# Portal gantry robot with vertical arm

**Who needs it**
- Integrators who equip heavy turning shops. Each robot loads one customer's machines with steel rounds from its own transfer station.
- About 12 a year, each adapted to one hall.
- Middle price: cost matters, but a stopped line costs more.

**Work**
- Two parallel rounds at once, axes 1,900 mm apart: 180 mm diameter, 1,250 mm long, 250 kg each, 500 kg in all.
- The machines have fixed hoods, open at one side. Their undersides are 1.5 m above the rounds' axes, and they begin 0.7 m before the first round's axis.
- The station shuttles both rounds at least 1.5 m.

**Motion of the arm**
- At least 11 m along the hall, 3.5 m across and 2.6 m of lift.
- At least 0.7 m/s level and 0.2 m/s in lifting.
- A position repeats within 1 mm.
- Two shifts a day, in metal dust.

**Hall**
- Floor area 18 by 14 m, 13 m clear height, concrete floor.
- No more than 32 t in all. No delivered piece longer than 13 m.
- Supply: 380 V three-phase, 24.5 kW of installed drive power, and air at 6 bar.

**Safety and upkeep**
- Neither the arm nor a round may fall when power, air or any one part of the lifting drive fails.
- Drives and any switchgear at height are reached from walkways at least 500 mm clear, guarded to ISO 14122-3 with rails at least 1,100 mm high.
- The integrator supplies ladders and the gates at the walkways' ends.

---

## What two rounds under a hood ask for

The payload is small beside the reach. Nothing may come down from above the rounds, because the hood is there. So the vertical arm has to stand beside the hood and carry a horizontal boom under it.

I estimate the ram, boom and heads at 2.13 t. With the rounds, the lift carries (2,130 + 500) × 9.81 = 25.8 kN. The rounds hang 2.38 and 4.28 m from the ram's axis and give 250 × 9.81 × 6.66 = 16.3 kN m. Boom and heads roughly double that, to about 35 kN m. Stiffness will decide more sizes than strength does.

## The boom and its brace

Two separate rams above the rounds would be shorter in reach, but they would hit the hood. One boom serves both heads: a welded box 335 mm high and 5.1 m long, in 7.94 mm plate. Its top lies 1.24 m above the rounds' axes, which leaves 0.26 m to lift them under the hood.

A brace runs from the ram to the boom. Without it the overhang to the outer head would be 3.68 m instead of 2.85 m, and the outer head would sink about 1.8 times as far. With the brace, the section through a web opening sees about 20 kN m on 907 cm³, or 22 MPa. The outer round bends its overhang by about 0.6 mm.

## A rigid ram and a lift without counterweight

A telescopic ram would save height, but 13 m is available, and each extra joint adds play at the end of a 4.3 m lever. The ram is one box, 520 by 300 by 5,300 mm. It runs on size 55 roller rails with block rows 1,200 mm apart. The moment loads a row with about 35 / 1.2 = 29 kN, and a single block is rated at 130 kN.

A counterweight would relieve the motor but put another 2.1 t on the bridge. I use a 10 kW servo, a 66:1 reducer and a module 5 pinion instead. They give 31.8 × 66 × 0.94 / 0.053 = 37.2 kN, so the load takes 69 %. The pinion is bolted to the reducer's output flange, so no key carries the ram.

The motor's brake holds 84 N m where 25.8 kN asks for 21 N m. That doesn't help if a tooth or the reducer breaks. Four spring-applied clamps therefore grip the ram's rails with 60 kN. Two sensors count the rack's teeth and trip them when the ram moves without its motor.

## A bridge with the ram between two girders

A single girder would carry the ram on its side, about 0.4 m off its middle, which means 10 kN m of twist. With two girders the ram passes between them. Each is a 500 by 250 by 10 mm tube. The carriage with its load, 3.9 t, bends the pair by about 5 mm at mid-span.

The carriage's blocks stand 2,420 mm apart along the bridge. The loaded ram's centre of gravity lies about 1.4 m to the right of the ram and the right-hand blocks 1.48 m, so by this estimate the weight stays between the blocks, by about 0.1 m. If it came to lie outside, the left-hand blocks would hold the carriage down.

The bridge is fixed to the left truck and floats on short cross rails on the right one. A 20 K change moves an 11 m span by 2.6 mm, which would otherwise press on the rails.

## Six supports and runways with a belly

On four supports the runway would span 15.6 m, and its sag would be eight times that of a 7.8 m bay. Six supports it is. The girder is 480 mm deep over the columns and 814 mm between them. Under the heavier truck's 56 kN it sags about 1.2 mm; at 480 mm throughout it would be over 4 mm. Each runway is delivered as two girders of 8.15 m, bolted together over the middle column.

The right middle support stands with its strut outside the runway. Inside, the strut would be in the outer head's way and leave the arm only 3.25 m across.

## Travel drives

All travel runs on size 45 ball rails and module 4 racks.

- **Along the hall:** a 5 kW servo and 15:1 reducer on each truck, kept in step. Together they give 10.6 kN for 9.6 t, or 1.1 m/s².
- **Across:** 3 kW gives 3.2 kN for 3.9 t, or 0.8 m/s².
- **Station:** a 1.5 kW geared servo gives 3 kN. A tie bar keeps the two pedestals 1,900 mm apart.

At 3,000 rpm the bridge's and the carriage's pinions run at 0.89 m/s and the lift at 0.25 m/s.

## Heads that hold by shape as well as force

Each head has a 125 mm air cylinder that pushes a crosshead down with 7.0 kN. Toggle links spread the jaws' tails and close their tips with about 10 kN each. Friction alone at 0.1 would hold only 2 kN of a round's 2.45 kN, so the pads are vees whose lower faces reach under it. Check valves keep the air in the cylinder if the supply fails.

## Making twelve a year

This volume pays for no dies or castings. Nearly all the structure is S355: laser-cut plate and sawn tube, welded and painted. The laser takes 4 m, so long plates are butt-welded.

Welding distorts, so rails, racks, blocks and drives sit on welded-on bars that are milled afterwards. The bridge's foot pads are milled with the bridge clamped to its working sag, so that they lie flat in use.

Pinions are hobbed from 16MnCr5, hardened and ground. Jaws are milled from 42CrMo4 and turn on bronze bushes. Rails, racks, reducers, servos, cylinders, energy chains, buffers and switchgear are bought.

## Cables, hoses and the cabinet

The cabinet rides on the bridge, so only mains, air and a bus cable cross from the runway. One energy chain follows each axis. The long one rests on three rollers outside the left runway. The lift's chain loops between a mast and the ram's top, and its lines go down inside the ram to a valve terminal on the boom, which serves the heads.

## Erection and upkeep

Supports are levelled first, then come runway girders, rails, trucks, the bridge and the carriage. The ram is lowered into its guides before its foot, boom and heads are bolted on, because those wouldn't pass the tower. The chain sleeve's arm is screwed to the ram's cap afterwards too, which saves 1 m of height under the roof. Mesh plates with jack screws set each pinion. Pumps grease the racks and the travelling blocks at height, and these blocks have wipers against dust. The station is greased by hand.

## Against the brief

- **Payload, 500 kg:** met, at 69 % of the lift's rated thrust.
- **Under the hood, 1.5 m and 0.7 m:** met. The boom's top is at 1.24 m, and the brace ends 0.80 m before the first round's axis.
- **Along and up, 11 and 2.6 m:** met, with 12.5 and 2.9 m between the limit switches.
- **Across, 3.5 m:** met, with 3.95 m in general and 3.75 m beside the right middle support. There the lowered outer head could hit the support's foot, so zone switches trip 0.27 m before it, over about 3.3 m of runway. The drive's peak, 8.0 kN, stops the carriage in 0.16 m, which leaves the controls 0.14 s to react.
- **Speeds, 0.7 and 0.2 m/s:** met, with 0.8 m/s level and 0.25 m/s in lifting.
- **Station, 1.5 m:** met, with 1.68 m.
- **Repeating within 1 mm:** to be tested. The boom's spring and the bridge's sag both enter, and so does the pinions' play, drawn at 0.4 mm; their sum has to be worked out first.
- **Hall, 18 by 14 by 13 m:** met, at 16.3 by 13.2 m, and about 11.6 m high with the lift at its top. Erection is to be tested: as the ram enters its guides from above, its cap reaches at least 11.9 m, which leaves 1.1 m for hoist and slings, which have to be chosen to fit. With the chain sleeve already on, it would be 12.9 m and hardly any room.
- **Mass, 32 t:** met by estimate, at 28 t with every plate added up and the bought parts taken as solid. It must be weighed.
- **Longest delivered piece, 13 m:** met, with the bridge at 11.5 m.
- **Supply, 24.5 kW, 380 V and 6 bar:** met, 2 × 5 + 3 + 10 + 1.5 = 24.5 kW. The parts' 400 V takes in the hall's 380 V by the usual tolerance of a tenth, and the cylinders' 7.0 kN is reckoned at 6 bar.
- **No fall:** to be tested. Rail clamps and check valves provide for it, but the drop before the clamps bite isn't known yet. It has to be worked out before release, from the tooth, 17 mm, that trips them and the time they take to close.
- **Dust and two shifts:** to be tested, once the life of guides, pinions and welds has been worked out.
- **Walkways:** width met, with 510 mm clear between the bridge's rails and 525 mm at the runway's narrowest, beside its stop button. Rails are met at 1.16 m, except at the cabinet. On the inner sides the girders alone would be a bound of only 0.34 and 0.26 m above the floors, so rails stand there too, 100 mm, room for a hand, from the moving energy chains. The gaps between rail panels, 78 mm on the bridge and 106 mm on the runway, lie within the standard's 75 to 120 mm. The cabinet's floor is missed: it has no rails of its own, and the bridge's inner side is open for the 2.1 m where one steps over to it, 5 m and more up. A gate for that opening has to be worked out, and guard-rails round the floor that can be taken out, since the carriage passes there. Until then, access to that end of the bridge needs a locked-out machine and a harness. On the cabinet's floor the lock-out stays even then, since the carriage could crush someone there. The carriage's travel drive, 1.14 m from the bridge's inner rail, is out of reach over it, but can be parked at the cabinet's floor. Reaching the lift's drive, about 1 m from the rail, is to be tested; if it fails, the carriage needs a platform beside it. The trucks' drives, 0.39 m beyond the ends of the bridge's floor, are within reach.
- **Price:** not costed; that must be done before an offer.

The model below doesn't have the gate and the rails at the cabinet's floor, and must not be released without them.

design.py (build123d, millimetres) builds the pieces and their assembly, and ends with product, the parts list, where each made piece names the folder of its shop programs. Its other words: bodies: what moves as one, the first standing still; joins: how the copies of a body hold; joints: a tree, each at 0 in the pose drawn; stops: copies that meet at the end of a range; loops: pins that close a linkage; couples: gears, screws, belts and cables; cables: drawn only; order: each copy with the way it comes from, and how far; show: about six seconds of the product at work; stands: false if it is held, hung or bolted down; mounted: what a wall, door or bench holds; yearly: how many are made in a year; spec: the ratings, loads, sizes and flows of such a product; drives: what moves each axis; tools: tool points with their payload. Part 1 of 6:

FILE: design.py
"""Portal gantry robot with a vertical ram, an offset boom, two clamp heads and a transfer station.

Axis X is the bridge on the runways (along y), axis Y the carriage on the bridge (along x), axis Z the ram.
Plates are modelled lying on z = 0; sawn and folded lengths run along x from 0.
"""

from collections import namedtuple
from functools import cache
from math import acos, atan, atan2, cos, degrees, pi, radians, sin, sqrt, tan

from build123d import *


# ---------------------------------------------------------------- sizes

T2, T3, T5, T8, T10, T13, T19, T25, T38 = 1.9, 3.04, 4.76, 7.94, 9.53, 12.7, 19.05, 25.4, 38.1  # stock plate
CLEAR = {3: 3.2, 4: 4.5, 5: 5.5, 6: 6.6, 8: 9, 10: 11, 12: 13.5, 14: 15.5, 16: 17.5, 20: 22, 24: 26, 30: 35}  # screw: hole
SINK = {10: 18, 16: 26}  # screw: counterbore
DOWEL, DOWEL_L, VENT = 16, 40, 12
SIDES = (-1, 1)
Stock = namedtuple("Stock", "length w h wall mitres", defaults=(0, (0, 0)))  # hollow section, or flat bar without a wall
Fold = namedtuple("Fold", "length t radius corners")  # corners: the outside of the section, anticlockwise


def grid(xs, ys):
    return [(x, y) for x in xs for y in ys]


def four(dx, dy, x=0, y=0):
    return grid((x - dx / 2, x + dx / 2), (y - dy / 2, y + dy / 2))


def row(count, pitch, middle=0):
    return [middle + (k - (count - 1) / 2) * pitch for k in range(count)]


def pitched(length, pitch, middle=0):
    """Holes that keep their pitch across the joints of butted lengths."""
    return row(round(length / pitch), pitch, middle)


def channel(width, height):
    return (-width / 2, height), (-width / 2, 0), (width / 2, 0), (width / 2, height)


def slope(angle):
    return tan(radians(angle))


def toward(angle, length=1):
    return length * cos(radians(angle)), length * sin(radians(angle))


# Guides: sizes of ISO 12090 profile rails, 45 with balls and 55 with rollers
Guide = namedtuple("Guide", "w h pitch screw screw_l sink_d sink block_w block_l block_h across along")
G45 = Guide(45, 38, 105, 12, 35, 20, 17, 120, 140, 60, 100, 80)
G55 = Guide(53, 44, 60, 14, 40, 23, 20, 140, 184, 70, 116, 95)
RAIL_L, BRIDGE_RAIL_L, SHORT_RAIL_L, FLOAT_RAIL_L, Z_RAIL_L = 3990, 3150, 840, 400, 2640
RAIL_HOLES, BRIDGE_RAIL_HOLES, SHORT_RAIL_HOLES, FLOAT_RAIL_HOLES = (pitched(n, G45.pitch, n / 2) for n in (RAIL_L, BRIDGE_RAIL_L, SHORT_RAIL_L, FLOAT_RAIL_L))
Z_RAIL_HOLES = pitched(Z_RAIL_L, G55.pitch, Z_RAIL_L / 2)

# Seats of rails and racks, pads of blocks and drives: flat bar, welded on, then milled down to one plane
Seat = namedtuple("Seat", "length back front bar h edge", defaults=(0,))  # across from the screw line; behind the edge the bar stays as a shoulder
SEAT_H, LAND, SEAT_STOCK = 20, 5, 5
RACK_SEAT_H = SEAT_H + 2 * LAND
RAIL_SEAT = Seat(10 * G45.pitch, 30, 30, SEAT_H + SEAT_STOCK, SEAT_H, G45.w / 2)  # seats lie end to end in lengths that the mill takes
SHORT_RAIL_SEAT = RAIL_SEAT._replace(length=SHORT_RAIL_L)
Z_RAIL_SEAT = Seat(Z_RAIL_L / 4, 35, 35, SEAT_H + SEAT_STOCK, SEAT_H, G55.w / 2)
BLOCK_PAD, Z_BLOCK_PAD, TRUCK_PAD, DRIVE_PAD = (Seat(n, w / 2, w / 2, LAND + SEAT_STOCK, LAND) for n, w in ((120, 140), (150, 160), (FLOAT_RAIL_L, 140), (60, 50)))
DATUM_PAD, Z_DATUM_PAD = BLOCK_PAD._replace(edge=G45.block_w / 2), Z_BLOCK_PAD._replace(edge=G55.block_w / 2)
STACK = SEAT_H + G45.block_h + LAND  # from a beam's top to the plate that rides on it

# Rack drives: helical racks and pinions, planetary reducers, servos
TEETH, HELIX, PRESSURE, BACKLASH, RACK_H, RACK_HOLE_LINE = 20, 19.528, 20, 0.4, 39, 14
Drive = namedtuple("Drive", "module rack_l rack_w rack_screw face pinion_l hub hub_r journal pilot pilot_h flange circle screw length "
                            "plate_t plate_w plate_l bolt way ratio")  # way: the hole through which the pinion goes in
TRAVEL = Drive(module=4, rack_l=2000, rack_w=39, rack_screw=8, face=40, pinion_l=85, hub=62, hub_r=1.2, journal=55, pilot=130, pilot_h=15, flange=142,
               circle=165, screw=10, length=285, plate_t=T19, plate_w=180, plate_l=280, bolt=12, way=116, ratio=15)
LIFT = Drive(module=5, rack_l=1500, rack_w=49, rack_screw=12, face=50, pinion_l=121, hub=86, hub_r=3, journal=190, pilot=220, pilot_h=8, flange=250,
             circle=290, screw=16, length=350, plate_t=T25, plate_w=270, plate_l=380, bolt=16, way=216, ratio=66)
SHAFT, SHAFT_L, END_SCREW, KEY_W, KEY_H, KEY_TOP, KEY_L = 40, 79, 16, 12, 8, 3.3, 63  # travel drives, DIN 6885 key 12 x 8
LIFT_FLANGE_T, LIFT_SPIGOT, LIFT_SPIGOT_H, LIFT_SPIGOT_R, LIFT_SPIGOT_PLAY = 18, 100, 6, 1.2, 0.03  # the lift pinion is bolted to its reducer's output flange
LIFT_SCREWS = [toward(angle, 80) for angle in range(0, 360, 30)]
RACK_PITCH, RACK_PIN, RACK_PIN_L, RACK_PIN_IN = 125, 12, 60, 18
BRUSH, BRUSH_THREAD, BRUSH_L, BRUSH_BESIDE = 30, 32, 95, 40  # M32 x 1.5
SHOULDER, RECESS, END_WASHER_T, END_TAP, MESH_SLOT, JACK_GAP = 3, 5, 10, 36, 6, 12
KEYWAY_R = 0.5
Servo = namedtuple("Servo", "flange spigot circle shaft shaft_l length brake_l encoder_l torque")
X_SERVO = Servo(180, 114.3, 200, 35, 79, 280, 70, 50, 15.9)  # 5 kW
Y_SERVO = X_SERVO._replace(length=200, torque=9.55)  # 3 kW
Z_SERVO = Servo(220, 200, 235, 42, 110, 480, 130, 90, 31.8)  # 10 kW
SERVO_FLANGE_T, SPIGOT_H, EFFICIENCY = 18, 4, 0.94
X_RACK_LENGTHS, Y_RACK_LENGTHS, Z_RACK_LENGTHS = 7, 3, 3
RUNWAY_RACK_SEAT, RACK_SEAT, Z_RACK_SEAT = (Seat(n * RACK_PITCH, 25, 15, h + SEAT_STOCK, h, RACK_HOLE_LINE) for n, h in ((6, RACK_SEAT_H), (8, RACK_SEAT_H), (6, SEAT_H)))
X_RACK_MIDDLE, RUNWAY_RACK_SEATS = -500, 10
JACK_LUG, TRIP_BLOCK, TRIP_BAR = Stock(60, 15, 30), Stock(120, 30, 40), Stock(400, 30, 40)
ZONE_CAM, Y_ZONE = Stock(1000, 30, 40), 1550  # a braking distance beyond this Y the outer head would meet the right middle support's foot
SENSOR, SENSOR_L, SENSOR_GAP = 18, 100, 5  # M18 x 1 barrel
BUFFER, BIG_BUFFER = 80, 125  # as long as wide
X_RANGE, Y_RANGE, Z_RANGE, SHUTTLE_RANGE = (-8000, 4880), (-2400, 1950), (-750, 2290), (-100, 1700)

# Energy chains
CHAIN_W, CHAIN_H, CHAIN_PITCH, CHAIN_ROOM_W, CHAIN_ROOM_H = 140, 64, 67, 106, 42
CHAIN_END_L, CHAIN_END_T, CHAIN_PAD_L, CHAIN_PAD_W, CHAIN_SCREWS = 150, 6, 200, 120, four(60, 88, -70)
CHAIN_UP = T10 + CHAIN_H / 2  # from the face that carries an end's pad to the chain's middle
X_CHAIN_R, Y_CHAIN_R, Z_CHAIN_R, SHUTTLE_CHAIN_R = 225, 275, 250, 150
X_CHAIN_END, Y_CHAIN_END, Z_CHAIN_END, SHUTTLE_CHAIN_END = -800, -700, 9000, 2100  # fixed ends
X_LOOP, Y_LOOP, Y_SAG, Z_LOOP, SHUTTLE_LOOP = -3550, (2500, 6420), (900, 5980), (-1385, 10400), 0

# Supports; their x points to the middle of the span, but away from it on the right middle one
SPAN, BAY, CAP_Z = 11000, 7800, 4850  # the near bay repeats the far one
SOLE_L, SOLE_W, BASE_L, BASE_W, FOOT_MID = 1550, 700, 1460, 580, 250
BASE_Z = T38 + T25
COLUMN = Stock(CAP_Z - T25 - BASE_Z, 350, 350, 8)
INNER_FOOT, OUTER_FOOT = Stock(715, 300, 400, 8), Stock(215, 300, 400, 8)
ANCHORS, ANCHOR_HOLE = grid(row(4, 370, FOOT_MID), row(2, 470)), 60
LEVEL_SCREWS = grid(row(3, 370, FOOT_MID), row(2, 470)) + grid(row(2, BASE_L - 80, FOOT_MID), [0])
STRUT_LEAN, STRUT_RUN, STRUT_W, STRUT_D = 16, 655, 200, 240
STRUT_INNER_RUN = STRUT_RUN - STRUT_W / cos(radians(STRUT_LEAN))
CAP, GUSSET_W, GUSSET_H, GUSSET_PITCH = 700, 160, 380, 300
CAP_BOLT_ROWS, CAP_BOLT_PITCH, CAP_DOWEL = (70, 280), 520, 205
KNEE_LEAN, KNEE_W, KNEE_PLATE_W, KNEE_FOOT_L, KNEE_HEAD_L, KNEE_BOLT_PITCH, KNEE_DROP = 33, 160, 290, 500, 320, 230, 40
KNEE_FOOT_BOLTS, KNEE_HEAD_BOLTS = four(KNEE_FOOT_L - 140, KNEE_BOLT_PITCH), four(KNEE_HEAD_L - 90, KNEE_BOLT_PITCH)
KNEE_LEDGE = Stock(KNEE_PLATE_W, 60, 20)

# Runway girders; their x runs from the middle column to an end column
RUN_L, RUN_TOP, RUN_W, FLANGE_W, BEARING_W = 2 * RAIL_L, 5330, 400, 450, 620
HAUNCH_AT, HAUNCH_DROP, HAUNCH_ANGLE = 1000, 350, 28
HAUNCH_RUN, HAUNCH_L = HAUNCH_DROP / slope(HAUNCH_ANGLE), HAUNCH_DROP / sin(radians(HAUNCH_ANGLE))
BEARING_L = HAUNCH_AT - T19 * sin(radians(HAUNCH_ANGLE))
WEB_Z = CAP_Z + T25
WEB_H, BELLY_AT = RUN_TOP - T13 - WEB_Z, HAUNCH_AT + HAUNCH_RUN
HAND_HOLE_AT, HAND_HOLE_W, HAND_HOLE_H, SPLICE_Z, SPLICE_PITCH = 170, 170, 210, 170, 280
WEB_HOLE, WEB_HOLE_Z, WEB_HOLES = 70, -125, row(2, 2100, BAY / 2)
BELLY_DIAPHRAGMS, NECK_DIAPHRAGMS = row(6, 870, BAY / 2), (HAUNCH_AT - 100, BAY - HAUNCH_AT + 100)
X_GAUGE = 300
STOP_POST, STRIKE, X_BUFFER_Z = Stock(440, 150, 150, 8), 200, 5670
HAUNCH_MID = Vector(HAUNCH_AT + HAUNCH_RUN / 2, 0, WEB_Z - HAUNCH_DROP / 2)
HAUNCH_DOWN = Vector(-sin(radians(HAUNCH_ANGLE)), 0, -cos(radians(HAUNCH_ANGLE)))
KNEE_TOP, KNEE_X = HAUNCH_MID + HAUNCH_DOWN * (T19 + T13), COLUMN.w / 2 + T19 + T13
KNEE_Z = KNEE_TOP.Z - (KNEE_TOP.X - KNEE_X) / slope(KNEE_LEAN)
KNEE_TUBE = Stock((KNEE_TOP.X - KNEE_X) / sin(radians(KNEE_LEAN)), KNEE_W, KNEE_W, 8, (KNEE_LEAN - 90, KNEE_LEAN - HAUNCH_ANGLE))

# Walkways and handrails
POST_D, POST_WALL, KNEE_RAIL_D, KNEE_RAIL_WALL, HOOP_R, HANDRAIL_H, KNEE_RAIL_ZS = 34, 2.5, 21.3, 2, 70, 1150, (370, 720)
KNEE_RAIL_HOLE = 21.5
POST_COPE, RAIL_COPE = 9, 14  # from the axis of the tube that is met to the sawn end
DECK_Z, PANELS, PANEL_PITCH, PANEL_GAP, TOE_H = 5690, 5, 2020, 112, 160  # gaps are from post to post, between their axes
DECK_BRACKET = Stock(860, 160, 80, 4)
LEDGE_Z, LEDGE_POSTS, LEDGE_GAP = 5065, 4, 140  # the walkway outside the left runway
LEDGE_BRACKET = Stock(1010, 80, 80, 4)
HOOP_W, LEDGE_HOOP_W = PANEL_PITCH - PANEL_GAP, BAY / 2 - LEDGE_GAP
POST_IN, DECK_IN = 35, 60  # from a bracket's tip to the post and to the deck
INNER_RAIL_OUT = CHAIN_W / 2 + 100 + POST_D / 2  # from an energy chain's middle to the inner rail, with room for a hand between them
DECK = Fold(PANEL_PITCH - 4, T3, 4, ((0, TOE_H), (0, 0), (DECK_BRACKET.length - DECK_IN - 5, 0)))
LEDGE_W, LEDGE_TOE_H, TROUGH_W = LEDGE_BRACKET.length - DECK_IN - 5, 110, CHAIN_W + 10
TROUGH = Fold(BAY / 4 - 4, T2, 2.5, channel(TROUGH_W, 90))  # between the rails 510 stay clear on the bridge and 600 on the runway
ROLLER_YS, ROLLER_Z, ROLLER_LUG_L, ROLLER_LUG_H = row(3, 2700, 1800), 5350, 100, 80  # under the X chain's upper run; the truck passes over them
ROLLER_D, ROLLER_RIM, ROLLER_RIM_T, ROLLER_AXLE, ROLLER_STUD, ROLLER_STUD_L = 60, 100, 8, 20, 16, 18

# Trucks and bridge
BRIDGE_Y, BRIDGE_L, GIRDER_PITCH, Y_GAUGE = 1560, 11400, 870, 930
TRUCK_Z = RUN_TOP + STACK
TRUCK_L, TRUCK_W, WING_REACH, WING_L, X_WHEELBASE, FLOAT_GAUGE = 2200, 520, 760, 1120, 960, 460
CHEEK_IN, CHEEK_L, CHEEK_H, CHEEK_LOW, CHEEK_GAP = 230, 2140, 430, 88, 1280
CHEEK_HUMP_L, CHEEK_HUMP_H, CHEEK_WINDOW = 590, 250, (300, 150, 850, 175)
TRUCK_RIB = Stock(2 * CHEEK_IN, 25, 60)
X_DRIVE_AT, X_SENSOR_IN, X_SENSOR_AT = -840, -55, 660
X_PUMP_AT, X_GREASE_AT = 890, 720
FIXED_SEAT = Stock(FLOAT_RAIL_L, 130, G45.block_h)
FLOAT_BLOCK_PITCH = 220
FLOAT_BLOCKS = four(FLOAT_BLOCK_PITCH, FLOAT_GAUGE)
BRIDGE_FOOT_Z = TRUCK_Z + T25 + G45.block_h + 2 * LAND
GIRDER, ROOT_GAP = Stock(5050, 250, 500, 10), 10
GIRDER_END = GIRDER._replace(length=(BRIDGE_L - GIRDER.length) / 2 - ROOT_GAP)
GIRDER_Z = BRIDGE_FOOT_Z + T25
GIRDER_TOP = GIRDER_Z + GIRDER.h
GIRDER_YS, Y_RAIL_YS = row(2, GIRDER_PITCH, BRIDGE_Y), row(2, Y_GAUGE, BRIDGE_Y)
BRIDGE_TIE, TIE_X = Stock(GIRDER_PITCH - GIRDER.w, 300, 400, 8), 5000
FOOT_RIB = Stock(BRIDGE_TIE.length, 25, 120)
SERVICE_FLOOR = -5220, -4250
DUCT, DUCT_X, DUCT_Z = Stock(4600, 40, 100, 4), -4750, 5680
DUCT_Y = GIRDER_YS[1] - (GIRDER.w + DUCT.w) / 2
Y_RAIL_X, Y_RACK_X, RACK_BESIDE = -4850, -5000, 105
Y_STOP = Stock(210, 100, 100, 8)
X_TOW_ARM, X_TOW_AT, X_TOW_Z, X_CHAIN_OUT = Stock(160, 80, 80, 4), 760, 45, 340
ROLLER_ENDS = row(2, TROUGH_W + 2 * ROLLER_RIM_T, X_CHAIN_OUT - FLANGE_W / 2 - T19)  # from the lug's face
Y_TOW_ARM, Y_TOW_X, Y_TOW_Z, Y_CHAIN_Y = Stock(420, 80, 80, 4), -750, 6270, 920

# Cabinet
CABINET_X, CABINET_Z, CABINET_D, CABINET_W, CABINET_H = -5780, 6320, 550, 1100, 1200
CABINET_SHELL = Fold(CABINET_H - T5 - T2, T2, 2.5, channel(CABINET_W, CABINET_D))
FAN, FAN_CUT, FAN_SCREWS, FAN_UP, FAN_OUT = 255, 223, 238, 935, 180
FRAME_RIM, DOOR_GAP, GASKET_W, GASKET_T = 40, 5, 12, 7
DOOR_RIB, DOOR_SWING = Stock(860, 20, 20, 2), 90
HINGE_D, HINGE_L, HINGE_POST, HINGE_LEAF, HINGE_T = 16, 100, 50, 95, 3
HINGE_SCREWS, LEAF_OUT, POST_BACK = row(2, 30), 82, 35  # from the hinge's axis
LEAF_SCREWS, POST_SCREWS = grid([LEAF_OUT], HINGE_SCREWS), grid([POST_BACK], HINGE_SCREWS)
HINGES, LATCHES = grid(row(2, 800), [-CABINET_W / 2 - HINGE_D / 2]), grid(row(2, 700), [CABINET_W / 2 - FRAME_RIM - 22])
LATCH_D, LATCH_FLATS, LATCH_GRIP, LATCH_SQUARE, CAM_T = 22, 20, T2 + DOOR_GAP + T3, 8, 4  # quarter-turn latch M22 x 1.5
PANEL_W, PANEL_H, PANEL_OFF, PANEL_BOSS = 980, 1080, 20, 20  # mounting plate
PANEL_SCREWS = four(PANEL_W - 50, PANEL_H - 50)
STAND_LEG, STAND_XS = Stock(CABINET_Z - T13 - GIRDER_TOP, 80, 80, 5), (-5640, -5300)
CABINET_BOLTS = four(CABINET_D - 150, CABINET_W - 90, CABINET_D / 2 + 25)
POWER_GLANDS, SIGNAL_GLANDS = grid([290], row(6, 90)), grid([390], row(8, 64)) + grid([200], row(5, 64))
RESISTOR_X, RESISTOR_Y, RESISTOR_W, RESISTOR_L, RESISTOR_H = 330, 900, 420, 560, 600
Device = namedtuple("Device", "w h depth spots")  # on the mounting plate
TRAVEL_AMPLIFIER, LIFT_AMPLIFIER = Device(90, 280, 230, grid(row(3, 100, -290), [310])), Device(130, 280, 230, ((-70, 310),))
SUPPLY_MODULE = Device(120, 280, 230, ((65, 310),))
LINE_FILTER, BREAKER, CONTACTOR = Device(80, 250, 110, ((210, 310),)), Device(90, 140, 85, ((360, 340),)), Device(55, 110, 115, ((310, 60), (400, 60)))
POWER_SUPPLY, CONTROLLER = Device(70, 125, 125, ((170, -30),)), Device(240, 125, 90, ((-300, -30),))
SAFETY_CONTROLLER, TERMINAL_STRIP = Device(90, 110, 115, ((-70, -30),)), Device(420, 60, 50, ((180, -330),))
CONTROL_BREAKER = Device(54, 90, 70, ((70, -30),))
BOARD_W, BOARD_H, BOARD_T, BOARD_AT, BOARD_OFF = 140, 70, 1.6, (-280, -300), 10
BOARD_HOLES = grid(row(3, (BOARD_W - 10) / 2), row(2, BOARD_H - 10))
BOARD_CHANNELS, BOARD_INLET, BOARD_INPUTS, BOARD_PLUG_Y = row(5, 19, -3), -58, 61, -18
ISOLATOR, ISOLATOR_Y, ISOLATOR_Z = Device(150, 340, 85, ()), 80, 1400  # on the outer face of the left middle column
AIR_UNIT = Device(120, 150, 80, ((0, -300),))  # under the isolator
FEEDER = Device(150, 240, 110, ((0, -560),))  # under the air unit
STOP_BUTTON, BUTTON_PLATE_L, BUTTON_POST = Device(70, 80, 55, ()), 300, Stock(800, 50, 50, 3)
BRIDGE_BUTTON_X, LEDGE_BUTTON_Y, STATION_BUTTON_X = -4900, 300, 5280
EARTH_STUD_L = 20

# Ram
RAM_X, RAM_Y, RAM_Z, RAM_L, RAM_W, RAM_D, RAM_SPLICE = -1260, 1640, 2750, 5300, 520, 300, 2740
RAM_FRONT, RAM_TOP = RAM_Y - RAM_D / 2, RAM_Z + RAM_L
RAM_HOLE, RAM_SMALL_HOLE, RAM_HOLES = 220, 70, [595 + 390 * k for k in range(12)]  # every third is small
RAM_DIAPHRAGMS = (400, 1180, 1960, RAM_SPLICE, 3520, 4300)
Z_GAUGE, Z_RACK_Z, Z_RACK_Y = 440, 3400, 1755
RACK_PINS = pitched(Z_RACK_LENGTHS * LIFT.rack_l, Z_RACK_SEAT.length, Z_RACK_LENGTHS * LIFT.rack_l / 2)
RAM_FLANGE_W, RAM_FLANGE_D, RAM_BOLTS, RAM_DOWELS = 644, 330, grid(row(2, 584), (-125, -50, 50, 125)), grid(row(2, 584), [0])
RAM_CAP_W, RAM_CAP_NOSE, CAP_HOLE_X, CAP_HOLE_PITCH, CABLE_HOLE = 560, 125, -180, 44, 120
TOP_BUFFERS, LOW_BUFFERS, Z_BUFFER_OUT = row(2, 250), row(2, 126), 75
BUFFER_BLOCK, BUFFER_BOLTS = Stock(240, 120, 80), row(3, 95)
CATCH_BAR, CATCH_BUFFERS = Stock(RAM_W, 140, 40), row(2, 420)
ARM_LEAN, ARM_RISE, ARM_X, SLEEVE_X = 17, 500, -1320, -1530
SLEEVE_ARM, SLEEVE = Stock((ARM_RISE - T13) / cos(radians(ARM_LEAN)), 80, 80, 5, (ARM_LEAN, ARM_LEAN)), Stock(480, 180, 180, 5)
SLEEVE_Z = RAM_TOP + T19 + ARM_RISE + T8
SLEEVE_MOUTH, DRIVER_HOLE = 330, 25  # the Z chain's end bracket above the sleeve's floor, and the ways to its screws
SKIRT_TOP_W, SKIRT_W, FOOT_FLANGE_L, FOOT_FLANGE_W = 560, 1120, 1200, 460
FOOT_BOLTS, FOOT_DOWELS = grid(row(8, 155), row(2, 385)), [(-465, -192), (465, 192)]

# Boom and brace
BOOM_X, BOOM_L, BOOM_Z, BOOM_H, BOOM_W, BOOM_SPLICE, BOOM_LIP = -1860, 5100, 1935, 335, 250, 1500, 8
BOOM_TOP, BOOM_HOLE, BOOM_HOLES = BOOM_Z + BOOM_H, 145, [150 + 300 * k for k in range(16)]
BOOM_DIAPHRAGMS = (0, 600, 1200, 2100, 3000, 3900, BOOM_L - T8)
SKIRT_Z = BOOM_TOP + T25 + T19
SKIRT_H = RAM_Z - T19 - T25 - SKIRT_Z
BRACE_ANGLE, BRACE_Z, BRACE_PLATE_L, BRACE_PLATE_W = 36, 3130, 300, 210
BRACE_BOLTS, BRACE_X = four(220, 160), RAM_X + RAM_W / 2 + T19 + T13
BRACE_TUBE = Stock((BRACE_Z - BOOM_TOP - T19 - T13) / sin(radians(BRACE_ANGLE)), 100, 100, 5, (BRACE_ANGLE, BRACE_ANGLE - 90))
BRACE_FOOT_X = BRACE_X + BRACE_TUBE.length * cos(radians(BRACE_ANGLE))
BRACE_TAB = Stock(210, 60, 60, 5)
BOOM_STRAP_X, BOOM_STRAP_L = 1920, 200
VALVES, VALVES_X = Device(220, 270, 90, ()), -490

# Carriage and mast
SADDLE_Z = GIRDER_TOP + STACK
LEFT_SADDLE, RIGHT_SADDLE, SADDLE_W, Y_BLOCK_XS = (-2630, -2100), (0, 340), 1100, (-2200, 220)
Y_LUGS, LUG_HOLE, BEAM_X = (LEFT_SADDLE[0] + 10, RIGHT_SADDLE[1] - 10), 55, Y_BLOCK_XS[0] + T25 / 2
CARRIAGE_BEAM = Stock(Y_BLOCK_XS[1] - Y_BLOCK_XS[0] - T25, 100, 250, 8)
BEAM_Z = SADDLE_Z + T25
BEAM_TOP = BEAM_Z + CARRIAGE_BEAM.h
TOWER_Y = RAM_FRONT - SEAT_H - G55.block_h - LAND
BEAM_YS = (TOWER_Y - T25 - CARRIAGE_BEAM.w / 2, 1890)
TOWER_Z, TOWER_H, TOWER_W, TOWER_HEAD_W, TOWER_CHEEK_X, TOWER_RIB_PITCH = 5230, 1400, 620, 810, 382, 140
Z_BLOCKS = four(Z_GAUGE, 1200, 0, TOWER_H / 2)
ARRESTERS, Z_SENSORS = grid(row(2, Z_GAUGE), (350, 730)), [(-125, 770), (125, 630)]
Y_DRIVE_X, Z_DRIVE_Z, Y_SENSOR_Y, Y_SENSOR_XS = -2440, 6620, 1212, (-2260, 130)
Y_ZONE_SENSOR, LEAD_WAY = (50, 1162), (1225, 115)
RACK_SENSOR_TEETH = 18, 21.25  # under the pinion; a quarter of a tooth out of step, they tell the direction too
RACK_SENSOR_L, RACK_SENSOR_GAP = 70, 1.5
CARRIAGE_BOX, GREASE_PUMP = Device(140, 250, 170, ((-2440, 1095),)), Device(160, 200, 120, ((100, 1600),))
MAST_X, MAST_TOP, MAST_TIP, MAST_FOOT, MAST_TROUGH_Z = -2080, 10040, 10740, 260, 8770
MAST = Stock(MAST_TOP - BEAM_TOP - T19 - T13, 140, 140, 5)
MAST_BOLTS = four(205, 205)
MAST_TROUGH = Fold(MAST_TIP - MAST_TROUGH_Z, T3, 4, channel(180, 90))
CAMERA_Z, CAMERA_SCREWS = 10470, 90

# Heads; their z = 0 is the top of the head plate
HEAD_X, HEAD_PITCH, HEAD_Z, HEAD_PLATE_L, HEAD_PLATE_W, HEAD_GAP = 1120, 1900, 1750, 440, 330, 160
HEAD_XS, SENSOR_OUT = (HEAD_X, HEAD_X + HEAD_PITCH), 38
HEAD_BOLTS, HEAD_DOWELS = four(250, 250), [(-185, -130), (185, 130)]
HEAD_OUTLINE = ((215, -T19), (260, -100), (260, -250), (235, -300), (260, -360), (260, -570), (215, -655), (125, -655), (80, -560))
HANGER_H, SHELF_Z, SHELF_L, HEAD_RIB_Z = BOOM_Z - HEAD_Z - T25, -230, 390, -190
CYLINDER, CYLINDER_L, CYLINDER_BORE, CYLINDER_BOLTS, STROKE, ROD, ROD_THREAD = 135, 161, 125, 110, 80, 25, 20  # ISO 15552 hole pattern
CYLINDER_PORTS = row(3, 28)
PIVOT, TAIL, CROSS_PIN, LINK_L, LINK_W = (170, -590), (-28, 138), 50, 135, 52
CROSS_Z = PIVOT[1] + TAIL[1] + sqrt(LINK_L ** 2 - (PIVOT[0] + TAIL[0] - CROSS_PIN) ** 2)
JAW_T, JAW_PLAY, JAW_TIP, JAW_RAKE = 50, 0.5, (-6, -220), 10
CROSSHEAD, CROSS_PIN_DOWN = Stock(160, JAW_T, 80), 56
SHOE, SHOE_L, SHOE_PLAY, SLOT_R = 40, 82, 0.1, 7
SLOT_L, SLOT_Z, GUIDE_SCREWS = STROKE + SHOE + 2 * SLOT_R + 2, CROSS_Z - STROKE / 2, four(84, 140)
ROD_END = CROSS_Z + CROSS_PIN_DOWN - 24 - SHELF_Z
PIN, BUSH, PIN_PLAY, BUSH_PRESS = 25, 32, 0.05, 0.07
PIVOT_GRIP, LINK_GRIP, GUIDE_GRIP = HEAD_GAP + 2 * T13, JAW_T + 2 * JAW_PLAY + 2 * T13, JAW_T + 2 * SHOE_L
WELD_PLAY = 2  # shim rings on the pivot pins; fewer are fitted where the welded and painted head comes out wider
CLIP_T, CLIP_GROOVE, CLIP_PLAY, PIN_HEAD, PIN_TAIL = 1.2, 23.9, 0.5, 5, 6  # DIN 471
GROOVE_W, SPACER_D, SPACER_WALL, SPACER_L = 1.3, 42, 8, (HEAD_GAP - JAW_T) / 2 - JAW_PLAY
JAW_TAP, CROSS_TAP, PAD_SINK_D, PAD_SINK = (16, 21), (28, 34), 15, 30  # taps: thread and drill depth
PAD_L, PAD_T, PAD_AT, PAD_SCREWS, PAD_VEE, PAD_VEE_DEPTH = 120, 42, 75, 44, 104, 30
WORK_D, GRIP_STROKE, GRIP_DROP = 180, 50, 718  # the round that the pads suit, the stroke that grips it, its axis under the head plate

# Transfer station
STATION_X, STATION_Y, STATION_Z, STATION_PITCH, STATION_GAUGE = -260, 2740, 130, 440, 500
STATION_BEAM = Stock(6000, 200, 200, 6)
STATION_TIE = Stock(STATION_PITCH - STATION_BEAM.w, 150, 150, 5)
STATION_TOP = STATION_Z + STATION_BEAM.h
STATION_FEET, FOOT_OUT = (30, 1000, 2230, 3480, 4720, 5600), 370
STATION_RAIL_X, STATION_RACK_X, SHUTTLE_DRIVE_X = 400, 460, 660
SHUTTLE_SENSORS = grid((570, 1020), [2900])
STOP_RIB_L, STOP_RIB_H = 340, 150
PEDESTAL_X, PEDESTAL_TOP, SLIDE_W, SLIDE_L, DRIVE_SLIDE_REACH = 1270, 1220, 660, 680, 790
SLIDE_Z = STATION_TOP + STACK
PEDESTAL = Stock(600, 350, 350, 8)
CRADLE_H, CRADLE_VEE = PEDESTAL_TOP - SLIDE_Z - T25 - PEDESTAL.length - T13, 110
CRADLE_PITCH, WORK_STOP_Y, WORK_STOP_PITCH = 700, 630, 50  # the stop is set for a round of 250 kg, 1250 long
WORK_STOP = Fold(100, T8, 18, ((0, 200), (0, 0), (185, 0)))
WORK_STOP_HOLES = grid([0], row(7, WORK_STOP_PITCH, 600))
TIE_BAR_D, TIE_BAR_WALL, TIE_BAR_Z, TIE_FLANGE, TIE_BOLTS = 70, 5, 690, 180, four(130, 130)
TIE_BAR_L = HEAD_PITCH - PEDESTAL.w - 2 * T19 - 2 * T13
TRAY_XS, TRAY_Z = row(3, 1700, 1570), 250
TRAY_LEG, TRAY_ARM = Stock(TRAY_Z - T5, 50, 50, 3), Stock(110, 50, 50, 3)
TRAY_Y = STATION_Y - (STATION_PITCH + STATION_BEAM.w + TRAY_LEG.w) / 2 - TRAY_ARM.length
SHUTTLE_LUGS = PEDESTAL_X - DRIVE_SLIDE_REACH + 10, PEDESTAL_X + HEAD_PITCH + SLIDE_L / 2 - 10
TRAY = Fold(1750, T2, 2.5, channel(180, 45))
SHUTTLE_TOW_ARM, SHUTTLE_TOW_X, SHUTTLE_TOW_Z = Stock(350, 50, 50, 3), 1140, 560
PLUG_X, PLUG_Y, PLUG_D, PLUG_L, SOCKET_L = 4900, TRAY_Y - 100, 70, 150, 130


def pitch_radius(drive):
    return drive.module * TEETH / 2 / cos(radians(HELIX))


def rack_line(drive):
    """From a rack's row of screws to its pitch line."""
    return RACK_H - drive.module - RACK_HOLE_LINE


def brush_at(drive, side=1):
    """From a pinion's axis, with x away from the rack: the brush that greases the teeth."""
    return drive.module - pitch_radius(drive) + BRUSH / 2 + 0.1, side * (drive.plate_l / 2 + BRUSH_BESIDE)


def mesh_bolts(drive, x=0, y=0, turned=False):
    sizes = drive.plate_w - 60, drive.plate_l - 50
    return four(*(sizes[::-1] if turned else sizes), x, y)


def on_circle(d):
    return four(d / sqrt(2), d / sqrt(2))


def block_bolts(guide, blocks, along_x=True):
    sizes = (guide.along, guide.across) if along_x else (guide.across, guide.along)
    return [p for x, y in blocks for p in four(*sizes, x, y)]


def lugs(device, x=0, y=0):
    return grid([x], row(2, device.h + 20, y))


PINION_OFF = rack_line(TRAVEL) + pitch_radius(TRAVEL)
Y_RACK_Y, STATION_RACK_Y = Y_RAIL_YS[1] - RACK_BESIDE, STATION_Y - STATION_GAUGE / 2 + RACK_BESIDE
Z_DRIVE_Y = Z_RACK_Y - rack_line(LIFT) - pitch_radius(LIFT)
RACK_SENSORS = [(-pitch_radius(LIFT), teeth * 2 * pi * pitch_radius(LIFT) / TEETH) for teeth in RACK_SENSOR_TEETH]
FIXED_SEAT_THREADS = block_bolts(G45, grid(row(2, FLOAT_BLOCK_PITCH, FLOAT_RAIL_L / 2), [0]))
FIXED_SEAT_TAP = 24
X_BLOCKS = four(X_GAUGE, X_WHEELBASE)
X_STOP_AT = BRIDGE_Y + X_RANGE[1] + CHEEK_L / 2 + T19 + BIG_BUFFER
BUFFER_BLOCK_Z = TOWER_Z - T19 - Z_RANGE[1] - BUFFER - BUFFER_BLOCK.h / 2
CATCH_Y, CATCH_Z = RAM_Y + (RAM_D + CATCH_BAR.w) / 2, BEAM_TOP - Z_RANGE[0] + BUFFER
DRIVE_SLIDE_BLOCKS, SLIDE_BLOCKS = grid((-380, 230), row(2, STATION_GAUGE)), four(460, STATION_GAUGE)
RESISTOR_BOLTS = four(RESISTOR_W - 60, RESISTOR_L + 30, RESISTOR_X, RESISTOR_Y)

# ---------------------------------------------------------------- features, added to the part being built

CUT = Mode.SUBTRACT


def rectangle(x0, x1, y0, y1):
    return [(x0, y0), (x1, y0), (x1, y1), (x0, y1)]


def centred(length, width, x=0, y=0):
    return rectangle(x - length / 2, x + length / 2, y - width / 2, y + width / 2)


def strip(length, width):
    return rectangle(0, length, -width / 2, width / 2)


def mirrored(half):
    return [*half, *((-x, y) for x, y in reversed(half))]


def slab(outline, thickness, radius=0, plane=Plane.XY, mode=Mode.ADD):
    """Sketch an outline, round its corners and extrude it."""
    with BuildSketch(plane) as sketch:
        Polygon(*outline, align=None)
        if radius:
            fillet(sketch.vertices(), radius)
    extrude(sketch.sketch, thickness, dir=plane.z_dir, mode=mode)


def window(outline, radius):
    slab(outline, T38, radius, mode=CUT)


def pegs(d, points, height, plane=Plane.XY):
    with Locations(plane), Locations(*points):
        Cylinder(d / 2, height, align=(Align.CENTER, Align.CENTER, Align.MIN))


def holes(d, points, plane=Plane.XY, depth=None, point=False):
    """Through holes, or holes to a depth under the plane, with a flat floor or the drill's point."""
    with Locations(plane), Locations(*points):
        if depth is None:
            Hole(d / 2)
        else:
            Cylinder(d / 2, depth, align=(Align.CENTER, Align.CENTER, Align.MAX), mode=CUT)
        if point:
            with Locations((0, 0, -depth)):
                Cone(0, d / 2, 0.3 * d, align=(Align.CENTER, Align.CENTER, Align.MAX), mode=CUT)


def turned(profile, mode=Mode.ADD):
    """Revolve (diameter, z) points about z."""
    with BuildSketch(Plane.XZ) as sketch:
        Polygon(*[(d / 2, z) for d, z in profile], align=None)
    revolve(sketch.sketch, Axis.Z, mode=mode)


def sawn(stock):
    """A length of hollow section or flat bar, with its mitres."""
    spare = stock.w if any(stock.mitres) else 0
    with BuildSketch(Plane.YZ.offset(-spare)) as section:
        if stock.wall:
            RectangleRounded(stock.w, stock.h, 2 * stock.wall)
            RectangleRounded(stock.w - 2 * stock.wall, stock.h - 2 * stock.wall, stock.wall, mode=CUT)
        else:
            Rectangle(stock.w, stock.h)
    extrude(section.sketch, stock.length + 2 * spare)
    if spare:
        for x, mitre, keep in zip((0, stock.length), stock.mitres, (Keep.TOP, Keep.BOTTOM)):
            split(bisect_by=Plane((x, 0, 0), z_dir=(1, -slope(mitre), 0)), keep=keep)


def pipe(d, wall, start, end):
    with BuildSketch(Plane.YZ.offset(start)) as section:
        Circle(d / 2)
        Circle(d / 2 - wall, mode=CUT)
    extrude(section.sketch, end - start)


def folded(fold):
    """A length of sheet with square bends."""
    outer = [Vector(p) for p in fold.corners]
    normals = [Vector(0, 0, 1).cross(b - a).normalized() * fold.t for a, b in zip(outer, outer[1:])]
    inner = [p + a + b for p, a, b in zip(outer, [Vector(), *normals], [*normals, Vector()])]
    with BuildSketch(Plane.YZ) as section:
        Polygon(*outer, *inner[::-1], align=None)
        for corners, radius in ((inner, fold.radius), (outer, fold.radius + fold.t)):
            fillet([v for v in section.vertices() if any((Vector(v) - p).length < 0.01 for p in corners[1:-1])], radius)
    extrude(section.sketch, fold.length, dir=(1, 0, 0))


def milled_seat(seat):
    """A seat or pad standing on z = 0, with its shoulder toward -y."""
    ends = -seat.length / 2, seat.length / 2
    slab(rectangle(*ends, -seat.back, seat.front), seat.h)
    if seat.edge:
        slab(rectangle(*ends, -seat.back, -seat.edge), seat.bar)


# ---------------------------------------------------------------- supports


@cache
def make_sole_plate():
    """Lies on the foundation under the levelling screws; the anchors pass through it."""
    with BuildPart() as piece:
        slab(centred(SOLE_L, SOLE_W, FOOT_MID), T38, 30)
        window(centred(SOLE_L - 400, 260, FOOT_MID), 60)  # grout opening
        holes(ANCHOR_HOLE, ANCHORS)  # grouted once the support is level
    return piece.part


@cache
def make_base_plate():
    """Foot of a support, with anchor holes and threads for the levelling screws."""
    with BuildPart() as piece:
        slab(centred(BASE_L, BASE_W, FOOT_MID), T25, 20)
        holes(CLEAR[30], ANCHORS)
        holes(20, LEVEL_SCREWS)
        holes(CABLE_HOLE, [(0, 0)])  # drain
    return piece.part


@cache
def make_column():
    """Upright of a support."""
    with BuildPart() as piece:
        sawn(COLUMN)
    return piece.part


@cache
def make_inner_foot():
    """Box on the base plate that carries the strut."""
    with BuildPart() as piece:
        sawn(INNER_FOOT)
    return piece.part


@cache
def make_outer_foot():
    """Box on the base plate outside the column."""
    with BuildPart() as piece:
        sawn(OUTER_FOOT)
    return piece.part


@cache
def make_foot_cap():
    """Closes a foot box."""
    with BuildPart() as piece:
        slab(centred(INNER_FOOT.w - 8, INNER_FOOT.h - 8), T8, 12)
        holes(VENT, [(0, 30 - INNER_FOOT.h / 2)])  # vent
    return piece.part


@cache
def make_strut_side():
    """Side of the splayed strut; its heel is too sharp for a mitred tube."""
    with BuildPart() as piece:
        lean = slope(STRUT_LEAN)
        slab([(STRUT_INNER_RUN, 0), (STRUT_RUN, 0), (T8, (STRUT_RUN - T8) / lean), (0, (STRUT_RUN - T8) / lean), (0, STRUT_INNER_RUN / lean)], T8)
    return piece.part


@cache
def make_strut_back():
    """Upper face of the strut."""
    with BuildPart() as piece:
        slab(strip(STRUT_RUN / sin(radians(STRUT_LEAN)) - T8 / slope(STRUT_LEAN) - T8 * slope(STRUT_LEAN), STRUT_D - 2 * T8), T8)
    return piece.part


@cache
def make_strut_belly():
    """Lower face of the strut."""
    with BuildPart() as piece:
        slab(strip(STRUT_INNER_RUN / sin(radians(STRUT_LEAN)), STRUT_D - 2 * T8), T8)
        holes(VENT, [(40, 0)])  # vent
    return piece.part


@cache
def make_column_cap():
    """Head plate on which the runway lies."""
    with BuildPart() as piece:
        slab(centred(CAP, CAP), T25, 20)
        holes(CLEAR[24], grid(row(2, CAP_BOLT_PITCH), [s * y for y in CAP_BOLT_ROWS for s in SIDES]))
        holes(DOWEL, four(CAP_BOLT_PITCH, 2 * CAP_DOWEL))
    return piece.part


@cache
def make_cap_gusset():
    """Stiffens the column's head."""
    with BuildPart() as piece:
        slab([(0, 0), (0, -GUSSET_H), (15, -GUSSET_H), (GUSSET_W, -20), (GUSSET_W, 0)], T13)
    return piece.part


@cache
def make_knee_pad():
    """Tapped pad on the column for a knee brace."""
    with BuildPart() as piece:
        slab(centred(KNEE_FOOT_L, KNEE_PLATE_W), T19, 10)
        holes(16, KNEE_FOOT_BOLTS)
    return piece.part


@cache
def make_knee_ledge():
    """Takes the knee's thrust off its bolts."""
    with BuildPart() as piece:
        sawn(KNEE_LEDGE)
    return piece.part


@cache
def make_knee_tube():
    """Brace from the column to the runway's haunch."""
    with BuildPart() as piece:
        sawn(KNEE_TUBE)
    return piece.part


@cache
def make_knee_foot():
    """Lower end plate of a knee."""
    with BuildPart() as piece:
        slab(centred(KNEE_FOOT_L, KNEE_PLATE_W), T13, 10)
        holes(CLEAR[16], KNEE_FOOT_BOLTS + [(0, 0)])  # the middle one is a vent
    return piece.part


@cache
def make_knee_head():
    """Upper end plate of a knee."""
    with BuildPart() as piece:
        slab(centred(KNEE_HEAD_L, KNEE_PLATE_W), T13, 10)
        holes(CLEAR[16], KNEE_HEAD_BOLTS)
    return piece.part


@cache
def make_isolator_pad():
    """Carries the mains isolator, the air unit and the station's feeder on a column."""
    with BuildPart() as piece:
        slab(centred(ISOLATOR.w + 20, 930, 0, -255), T10, 10)
        holes(5, lugs(ISOLATOR) + lugs(AIR_UNIT, *AIR_UNIT.spots[0]) + lugs(FEEDER, *FEEDER.spots[0]))
    return piece.part


# ---------------- runways; plates are butt-welded from lengths that the laser takes


def inner_web():
    slab([(0, 0), (HAUNCH_AT, 0), (BELLY_AT, -HAUNCH_DROP), (RAIL_L, -HAUNCH_DROP), (RAIL_L, WEB_H), (0, WEB_H)], T8)
    holes(WEB_HOLE, [(WEB_HOLES[0], WEB_HOLE_Z)])


@cache
def make_inner_web():
    """Runway web from the middle column to the middle of the bay."""
    with BuildPart() as piece:
        inner_web()
        window(centred(HAND_HOLE_W, HAND_HOLE_H, HAND_HOLE_AT, SPLICE_Z), 25)
    return piece.part


@cache
def make_ledge_web():
    """The same web on the walkway's side, where a bracket takes the hand hole's place."""
    with BuildPart() as piece:
        inner_web()
    return piece.part


@cache
def make_outer_web():
    """Runway web from the middle of the bay to the end column."""
    with BuildPart() as piece:
        column = BAY - RAIL_L
        slab([(0, -HAUNCH_DROP), (column - BELLY_AT, -HAUNCH_DROP), (column - HAUNCH_AT, 0), (RAIL_L, 0), (RAIL_L, WEB_H), (0, WEB_H)], T8)
        holes(WEB_HOLE, [(WEB_HOLES[1] - RAIL_L, WEB_HOLE_Z)])
    return piece.part


@cache
def make_top_flange():
    """Half of a runway girder's top."""
    with BuildPart() as piece:
        slab(strip(RAIL_L, FLANGE_W), T13)
    return piece.part


@cache
def make_belly_flange():
    """Half of the bottom of a runway girder's deep part."""
    with BuildPart() as piece:
        slab(strip(BAY / 2 - BELLY_AT, RUN_W + 20), T10)
    return piece.part


@cache
def make_haunch_plate():
    """Sloping bottom of the girder, tapped for a knee."""
    with BuildPart() as piece:
        slab(centred(HAUNCH_L, RUN_W + 20), T19)
        holes(16, KNEE_HEAD_BOLTS)
    return piece.part


@cache
def make_middle_seat_plate():
    """Bottom of the girder on the middle column."""
    with BuildPart() as piece:
        half = [(0, BEARING_W / 2), (CAP / 2, BEARING_W / 2), (CAP / 2 + 100, RUN_W / 2 + 10), (BEARING_L, RUN_W / 2 + 10)]
        slab([(x, -y) for x, y in half] + half[::-1], T25)
        holes(CLEAR[24], grid(CAP_BOLT_ROWS, row(2, CAP_BOLT_PITCH)))
        holes(DOWEL, grid([CAP_DOWEL], row(2, CAP_BOLT_PITCH)))
    return piece.part


@cache
def make_end_seat_plate():
    """Bottom of the girder on an end column."""
    with BuildPart() as piece:
        half = [(-CAP / 2, BEARING_W / 2), (CAP / 2, BEARING_W / 2), (CAP / 2 + 100, RUN_W / 2 + 10), (BEARING_L, RUN_W / 2 + 10)]
        slab([(x, -y) for x, y in half] + half[::-1], T25)
        holes(CLEAR[24], grid([s * x for x in CAP_BOLT_ROWS for s in SIDES], row(2, CAP_BOLT_PITCH)))
        holes(DOWEL, grid([CAP_DOWEL], row(2, CAP_BOLT_PITCH)))
    return piece.part


@cache
def make_belly_diaphragm():
    """Keeps the girder's deep part square."""
    with BuildPart() as piece:
        slab(strip(WEB_H + HAUNCH_DROP, RUN_W - 2 * T8), T8, 20)
        window(centred(WEB_H + HAUNCH_DROP - 240, RUN_W - 200, (WEB_H + HAUNCH_DROP) / 2), 80)
    return piece.part


@cache
def make_neck_diaphragm():
    """Keeps the girder's shallow part square; at the middle column two are bolted face to face."""
    with BuildPart() as piece:
        slab(strip(WEB_H, RUN_W - 2 * T8), T13, 20)
        holes(CLEAR[20], grid([SPLICE_Z], row(2, SPLICE_PITCH)))
    return piece.part


@cache
def make_rail_seat():
    """Welded strip under a size 45 rail, which lies against its shoulder."""
    with BuildPart() as piece:
        milled_seat(RAIL_SEAT)
        holes(G45.screw, grid(pitched(RAIL_SEAT.length, G45.pitch), [0]))
    return piece.part


@cache
def make_short_rail_seat():
    """A shorter strip under size 45 rail, where a full one doesn't fit."""
    with BuildPart() as piece:
        milled_seat(SHORT_RAIL_SEAT)
        holes(G45.screw, grid(pitched(SHORT_RAIL_SEAT.length, G45.pitch), [0]))
    return piece.part


@cache
def make_runway_rack_seat():
    """Welded strip under the X rack, whose back lies against its shoulder."""
    with BuildPart() as piece:
        milled_seat(RUNWAY_RACK_SEAT)
        holes(TRAVEL.rack_screw, grid(pitched(RUNWAY_RACK_SEAT.length, RACK_PITCH), [0]))
    return piece.part


@cache
def make_stop_post():
    """End stop of the bridge's travel."""
    with BuildPart() as piece:
        sawn(STOP_POST)
    return piece.part


@cache
def make_strike_plate():
    """Face of an end stop, which the truck's buffer meets."""
    with BuildPart() as piece:
        slab(centred(STRIKE, STRIKE), T19, 15)
    return piece.part


# ---------------------------------------------------------------- walkways


@cache
def make_ledge_bracket():
    """Carries the walkway and a post outside the left runway."""
    with BuildPart() as piece:
        sawn(LEDGE_BRACKET)
    return piece.part


@cache
def make_ledge_deck():
    """Floor of the runway's walkway, in gritted paint; y runs outward from the girder."""
    with BuildPart() as piece:
        slab(mirrored([(BAY / 4 - 50, 0), (BAY / 4 - 50, 55), (BAY / 4 - 2, 55), (BAY / 4 - 2, LEDGE_W)]), T5, 5)  # cables rise through its notches
        # The inner rail's posts pass through to the brackets
        holes(POST_D + 2, grid(row(LEDGE_POSTS + 2, LEDGE_HOOP_W / (LEDGE_POSTS + 1)), [X_CHAIN_OUT + INNER_RAIL_OUT - RUN_W / 2 - 5]))
    return piece.part


@cache
def make_toe_board():
    """Keeps feet and tools on the runway's walkway."""
    with BuildPart() as piece:
        slab(rectangle(2 - BAY / 4, BAY / 4 - 2, 0, LEDGE_TOE_H), T5)
    return piece.part


@cache
def make_chain_trough():
    """Guides the lower run of an energy chain."""
    with BuildPart() as piece:
        folded(TROUGH)
    return piece.part


@cache
def make_roller_lug():
    """On the edge of the left runway's top flange; tapped for a roller of the X chain."""
    with BuildPart() as piece:
        slab(centred(ROLLER_LUG_L, ROLLER_LUG_H, 0, -10), T19, 10)
        holes(ROLLER_STUD, [(0, 0)])
    return piece.part


def hoop(width):
    """A handrail and its two end posts, bent from one tube."""
    with BuildLine(Plane.XZ) as path:
        FilletPolyline((-width / 2, 0), (-width / 2, HANDRAIL_H), (width / 2, HANDRAIL_H), (width / 2, 0), radius=HOOP_R)
    with BuildSketch(Plane((-width / 2, 0, 0))) as section:
        Circle(POST_D / 2)
        Circle(POST_D / 2 - POST_WALL, mode=CUT)
    sweep(section.sketch, path.wire())


def knee_rail(width):
    """A thin rail, notched at both ends to sit on the posts."""
    pipe(KNEE_RAIL_D, KNEE_RAIL_WALL, RAIL_COPE, width - RAIL_COPE)
    holes(POST_D, [(0, 0), (width, 0)])


@cache
def make_handrail_hoop():
    """Frame of one of the bridge's rail panels."""
    with BuildPart() as piece:
        hoop(HOOP_W)
    return piece.part


@cache
def make_ledge_hoop():
    """Frame of one of the runway's rail panels."""
    with BuildPart() as piece:
        hoop(LEDGE_HOOP_W)
    return piece.part


@cache
def make_handrail_post():
    """Middle post, notched for the handrail and drilled for the knee rails."""
    with BuildPart() as piece:
        pipe(POST_D, POST_WALL, 0, HANDRAIL_H - POST_COPE)
        holes(POST_D, [(HANDRAIL_H, 0)])
        holes(KNEE_RAIL_HOLE, grid(KNEE_RAIL_ZS, [0]))
    return piece.part


@cache
def make_knee_rail():
    """Lower rail of a bridge panel."""
    with BuildPart() as piece:
        knee_rail(HOOP_W)
    return piece.part

@cache
def make_ledge_knee_rail():
    """Lower rail of a runway panel."""
    with BuildPart() as piece:
        knee_rail(LEDGE_HOOP_W)
    return piece.part


@cache
def make_deck_bracket():
    """Outrigger of the bridge's walkway."""
    with BuildPart() as piece:
        sawn(DECK_BRACKET)
    return piece.part


@cache
def make_bracket_cap():
    """Closes an outrigger."""
    with BuildPart() as piece:
        slab(centred(DECK_BRACKET.w, DECK_BRACKET.h), T8, 8)
        holes(VENT, [(0, -25)])  # vent
    return piece.part


@cache
def make_bracket_rib():
    """Rib under an outrigger."""
    with BuildPart() as piece:
        foot = GIRDER_Z + 2 * GIRDER.wall - DECK_Z + DECK_BRACKET.h
        slab([(0, 0), (0, foot), (15, foot), (380, -10), (380, 0)], T8)
    return piece.part


@cache
def make_deck():
    """Floor of the bridge's walkway, in gritted paint, with its toe board."""
    with BuildPart() as piece:
        folded(DECK)
        inner = Y_CHAIN_Y - INNER_RAIL_OUT - GIRDER_YS[0] + GIRDER.w / 2 + DECK_BRACKET.length - DECK_IN
        holes(POST_D + 2, grid(row(3, HOOP_W / 2, DECK.length / 2), [inner]))  # the inner rail's posts pass through to the brackets
    return piece.part


@cache
def make_service_floor():
    """Closes the gap between the girders in front of the cabinet; the right truck's cables go down through its notch."""
    with BuildPart() as piece:
        (x0, x1), y = SERVICE_FLOOR, BRIDGE_TIE.length / 2
        notch = rectangle(DUCT_X - 10, DUCT_X - 150, y, y - 45)
        slab([(x0, y), (x0, -y), (x1, -y), (x1, y), notch[0], *notch[:0:-1]], T5)
    return piece.part


@cache
def make_button_post():
    """Raises a stop button to hand height."""
    with BuildPart() as piece:
        sawn(BUTTON_POST)
    return piece.part


@cache
def make_button_plate():
    """Carries a stop button."""
    with BuildPart() as piece:
        top = STOP_BUTTON.h / 2 + 25
        slab(centred(STOP_BUTTON.w + 10, BUTTON_PLATE_L, 0, top - BUTTON_PLATE_L / 2), T10, 8)
        holes(5, lugs(STOP_BUTTON))
    return piece.part


# ---------------------------------------------------------------- trucks and bridge


@cache
def make_truck_sole():
    """Rides on four blocks; x points to the middle of the span."""
    with BuildPart() as piece:
        wing = [(TRUCK_W / 2, WING_L / 2 + 100), (WING_REACH, WING_L / 2)]
        half = [(-TRUCK_W / 2, TRUCK_L / 2), (TRUCK_W / 2, TRUCK_L / 2), *wing]
        slab([(x, -y) for x, y in half] + half[::-1], T25, 15)
        holes(CLEAR[12], block_bolts(G45, X_BLOCKS, along_x=False))
        holes(CLEAR[12], grid(pitched(FLOAT_RAIL_L, G45.pitch), row(2, FLOAT_GAUGE)))
        holes(12, mesh_bolts(TRAVEL, PINION_OFF, X_DRIVE_AT))
        holes(TRAVEL.way, [(PINION_OFF, X_DRIVE_AT)])
        holes(BRUSH_THREAD, [brush_at(TRAVEL)], Plane((PINION_OFF, X_DRIVE_AT, 0)))
        holes(5, lugs(GREASE_PUMP, 0, X_PUMP_AT))
        window(centred(90, 30, 0, X_GREASE_AT), 10)
        holes(SENSOR, grid([X_SENSOR_IN], row(2, 2 * X_SENSOR_AT)))
    return piece.part


@cache
def make_truck_cheek():
    """Side of a truck: a beam from nose to nose, which passes under both girders."""
    with BuildPart() as piece:
        end, step, hump = CHEEK_L / 2, CHEEK_GAP / 2, CHEEK_HUMP_L / 2
        slab(mirrored([(end, 0), (end, CHEEK_H - 90), (end - 120, CHEEK_H), (step, CHEEK_H), (step, CHEEK_LOW), (hump, CHEEK_LOW), (hump - 60, CHEEK_HUMP_H)]), T19, 15)
        length, height, x, y = CHEEK_WINDOW
        for s in SIDES:
            window(centred(length, height, s * x, y), 50)
    return piece.part


@cache
def make_truck_rib():
    """Leads the load from both cheeks to a pair of blocks."""
    with BuildPart() as piece:
        sawn(TRUCK_RIB)
    return piece.part


@cache
def make_truck_pad():
    """Milled face on a truck for a fixed or a floating seat."""
    with BuildPart() as piece:
        milled_seat(TRUCK_PAD)
        holes(CLEAR[12], grid(pitched(TRUCK_PAD.length, G45.pitch), [0]))
    return piece.part


@cache
def make_block_pad():
    """Milled face for a size 45 block."""
    with BuildPart() as piece:
        milled_seat(BLOCK_PAD)
        holes(CLEAR[12], four(G45.along, G45.across))
    return piece.part


@cache
def make_datum_pad():
    """The same on the master rail, with a shoulder for the block's side."""
    with BuildPart() as piece:
        milled_seat(DATUM_PAD)
        holes(CLEAR[12], four(G45.along, G45.across))
    return piece.part


@cache
def make_truck_nose():
    """End of a truck, tapped for its buffer."""
    with BuildPart() as piece:
        slab(rectangle(-CHEEK_IN - T19, CHEEK_IN + T19, 0, CHEEK_H - 90), T19)
        holes(12, [(0, X_BUFFER_Z - TRUCK_Z - T25)])
    return piece.part


@cache
def make_x_tow_arm():
    """Takes the moving end of the X chain along."""
    with BuildPart() as piece:
        sawn(X_TOW_ARM)
    return piece.part


@cache
def make_fixed_seat():
    """Stands between the left truck and the bridge, as high as the right truck's floating guides."""
    with BuildPart() as piece:
        sawn(FIXED_SEAT)
        holes(10.3, FIXED_SEAT_THREADS + grid(FLOAT_RAIL_HOLES, [0]))
        holes(12, grid(FLOAT_RAIL_HOLES, [0]), (-Plane.XY).offset(FIXED_SEAT.h / 2), FIXED_SEAT_TAP)
        holes(12, FIXED_SEAT_THREADS, Plane.XY.offset(FIXED_SEAT.h / 2), FIXED_SEAT_TAP)
    return piece.part


@cache
def make_bridge_foot():
    """Joins both girders' ends and is screwed to a truck's seats."""
    with BuildPart() as piece:
        slab(centred(FLOAT_RAIL_L, GIRDER_PITCH + GIRDER.w + 60), T25, 15)
        holes(CLEAR[12], block_bolts(G45, FLOAT_BLOCKS))
    return piece.part


@cache
def make_foot_rib():
    """Stiffens a bridge foot between the girders."""
    with BuildPart() as piece:
        sawn(FOOT_RIB)
    return piece.part


@cache
def make_girder():
    """Middle of a bridge girder, unbroken where the moment is greatest."""
    with BuildPart() as piece:
        sawn(GIRDER)  # spliced near the quarter points, since the saw takes 6 m
    return piece.part


@cache
def make_girder_end():
    """End of a bridge girder."""
    with BuildPart() as piece:
        sawn(GIRDER_END)
    return piece.part


@cache
def make_splice_backing():
    """Stands inside both tubes and backs their root gap, so that the butt weld goes right through the wall."""
    with BuildPart() as piece:
        inside = 2 * GIRDER.wall
        slab(centred(GIRDER.w - inside, GIRDER.h - inside), T25, GIRDER.wall + 2)
        window(centred(GIRDER.w - 100, GIRDER.h - 100), 30)
    return piece.part


@cache
def make_girder_diaphragm():
    """Closes a girder's end."""
    with BuildPart() as piece:
        slab(centred(GIRDER.w, GIRDER.h), T10, 2 * GIRDER.wall)
        holes(VENT, [(0, 30 - GIRDER.h / 2)])  # vent
    return piece.part


@cache
def make_bridge_tie():
    """Cross member between the girders."""
    with BuildPart() as piece:
        sawn(BRIDGE_TIE)
    return piece.part


@cache
def make_cable_duct():
    """Leads the right X motor's cables along the rear girder."""
    with BuildPart() as piece:
        sawn(DUCT)
    return piece.part


@cache
def make_rack_seat():
    """Welded strip under the Y rack or the station's."""
    with BuildPart() as piece:
        milled_seat(RACK_SEAT)
        holes(TRAVEL.rack_screw, grid(pitched(RACK_SEAT.length, RACK_PITCH), [0]))
    return piece.part


@cache
def make_end_stop():
    """Post that ends the travel of the carriage or the shuttle."""
    with BuildPart() as piece:
        sawn(Y_STOP)
    return piece.part


@cache
def make_trip_block():
    """Target of an overtravel switch of the ram or the shuttle."""
    with BuildPart() as piece:
        sawn(TRIP_BLOCK)
    return piece.part
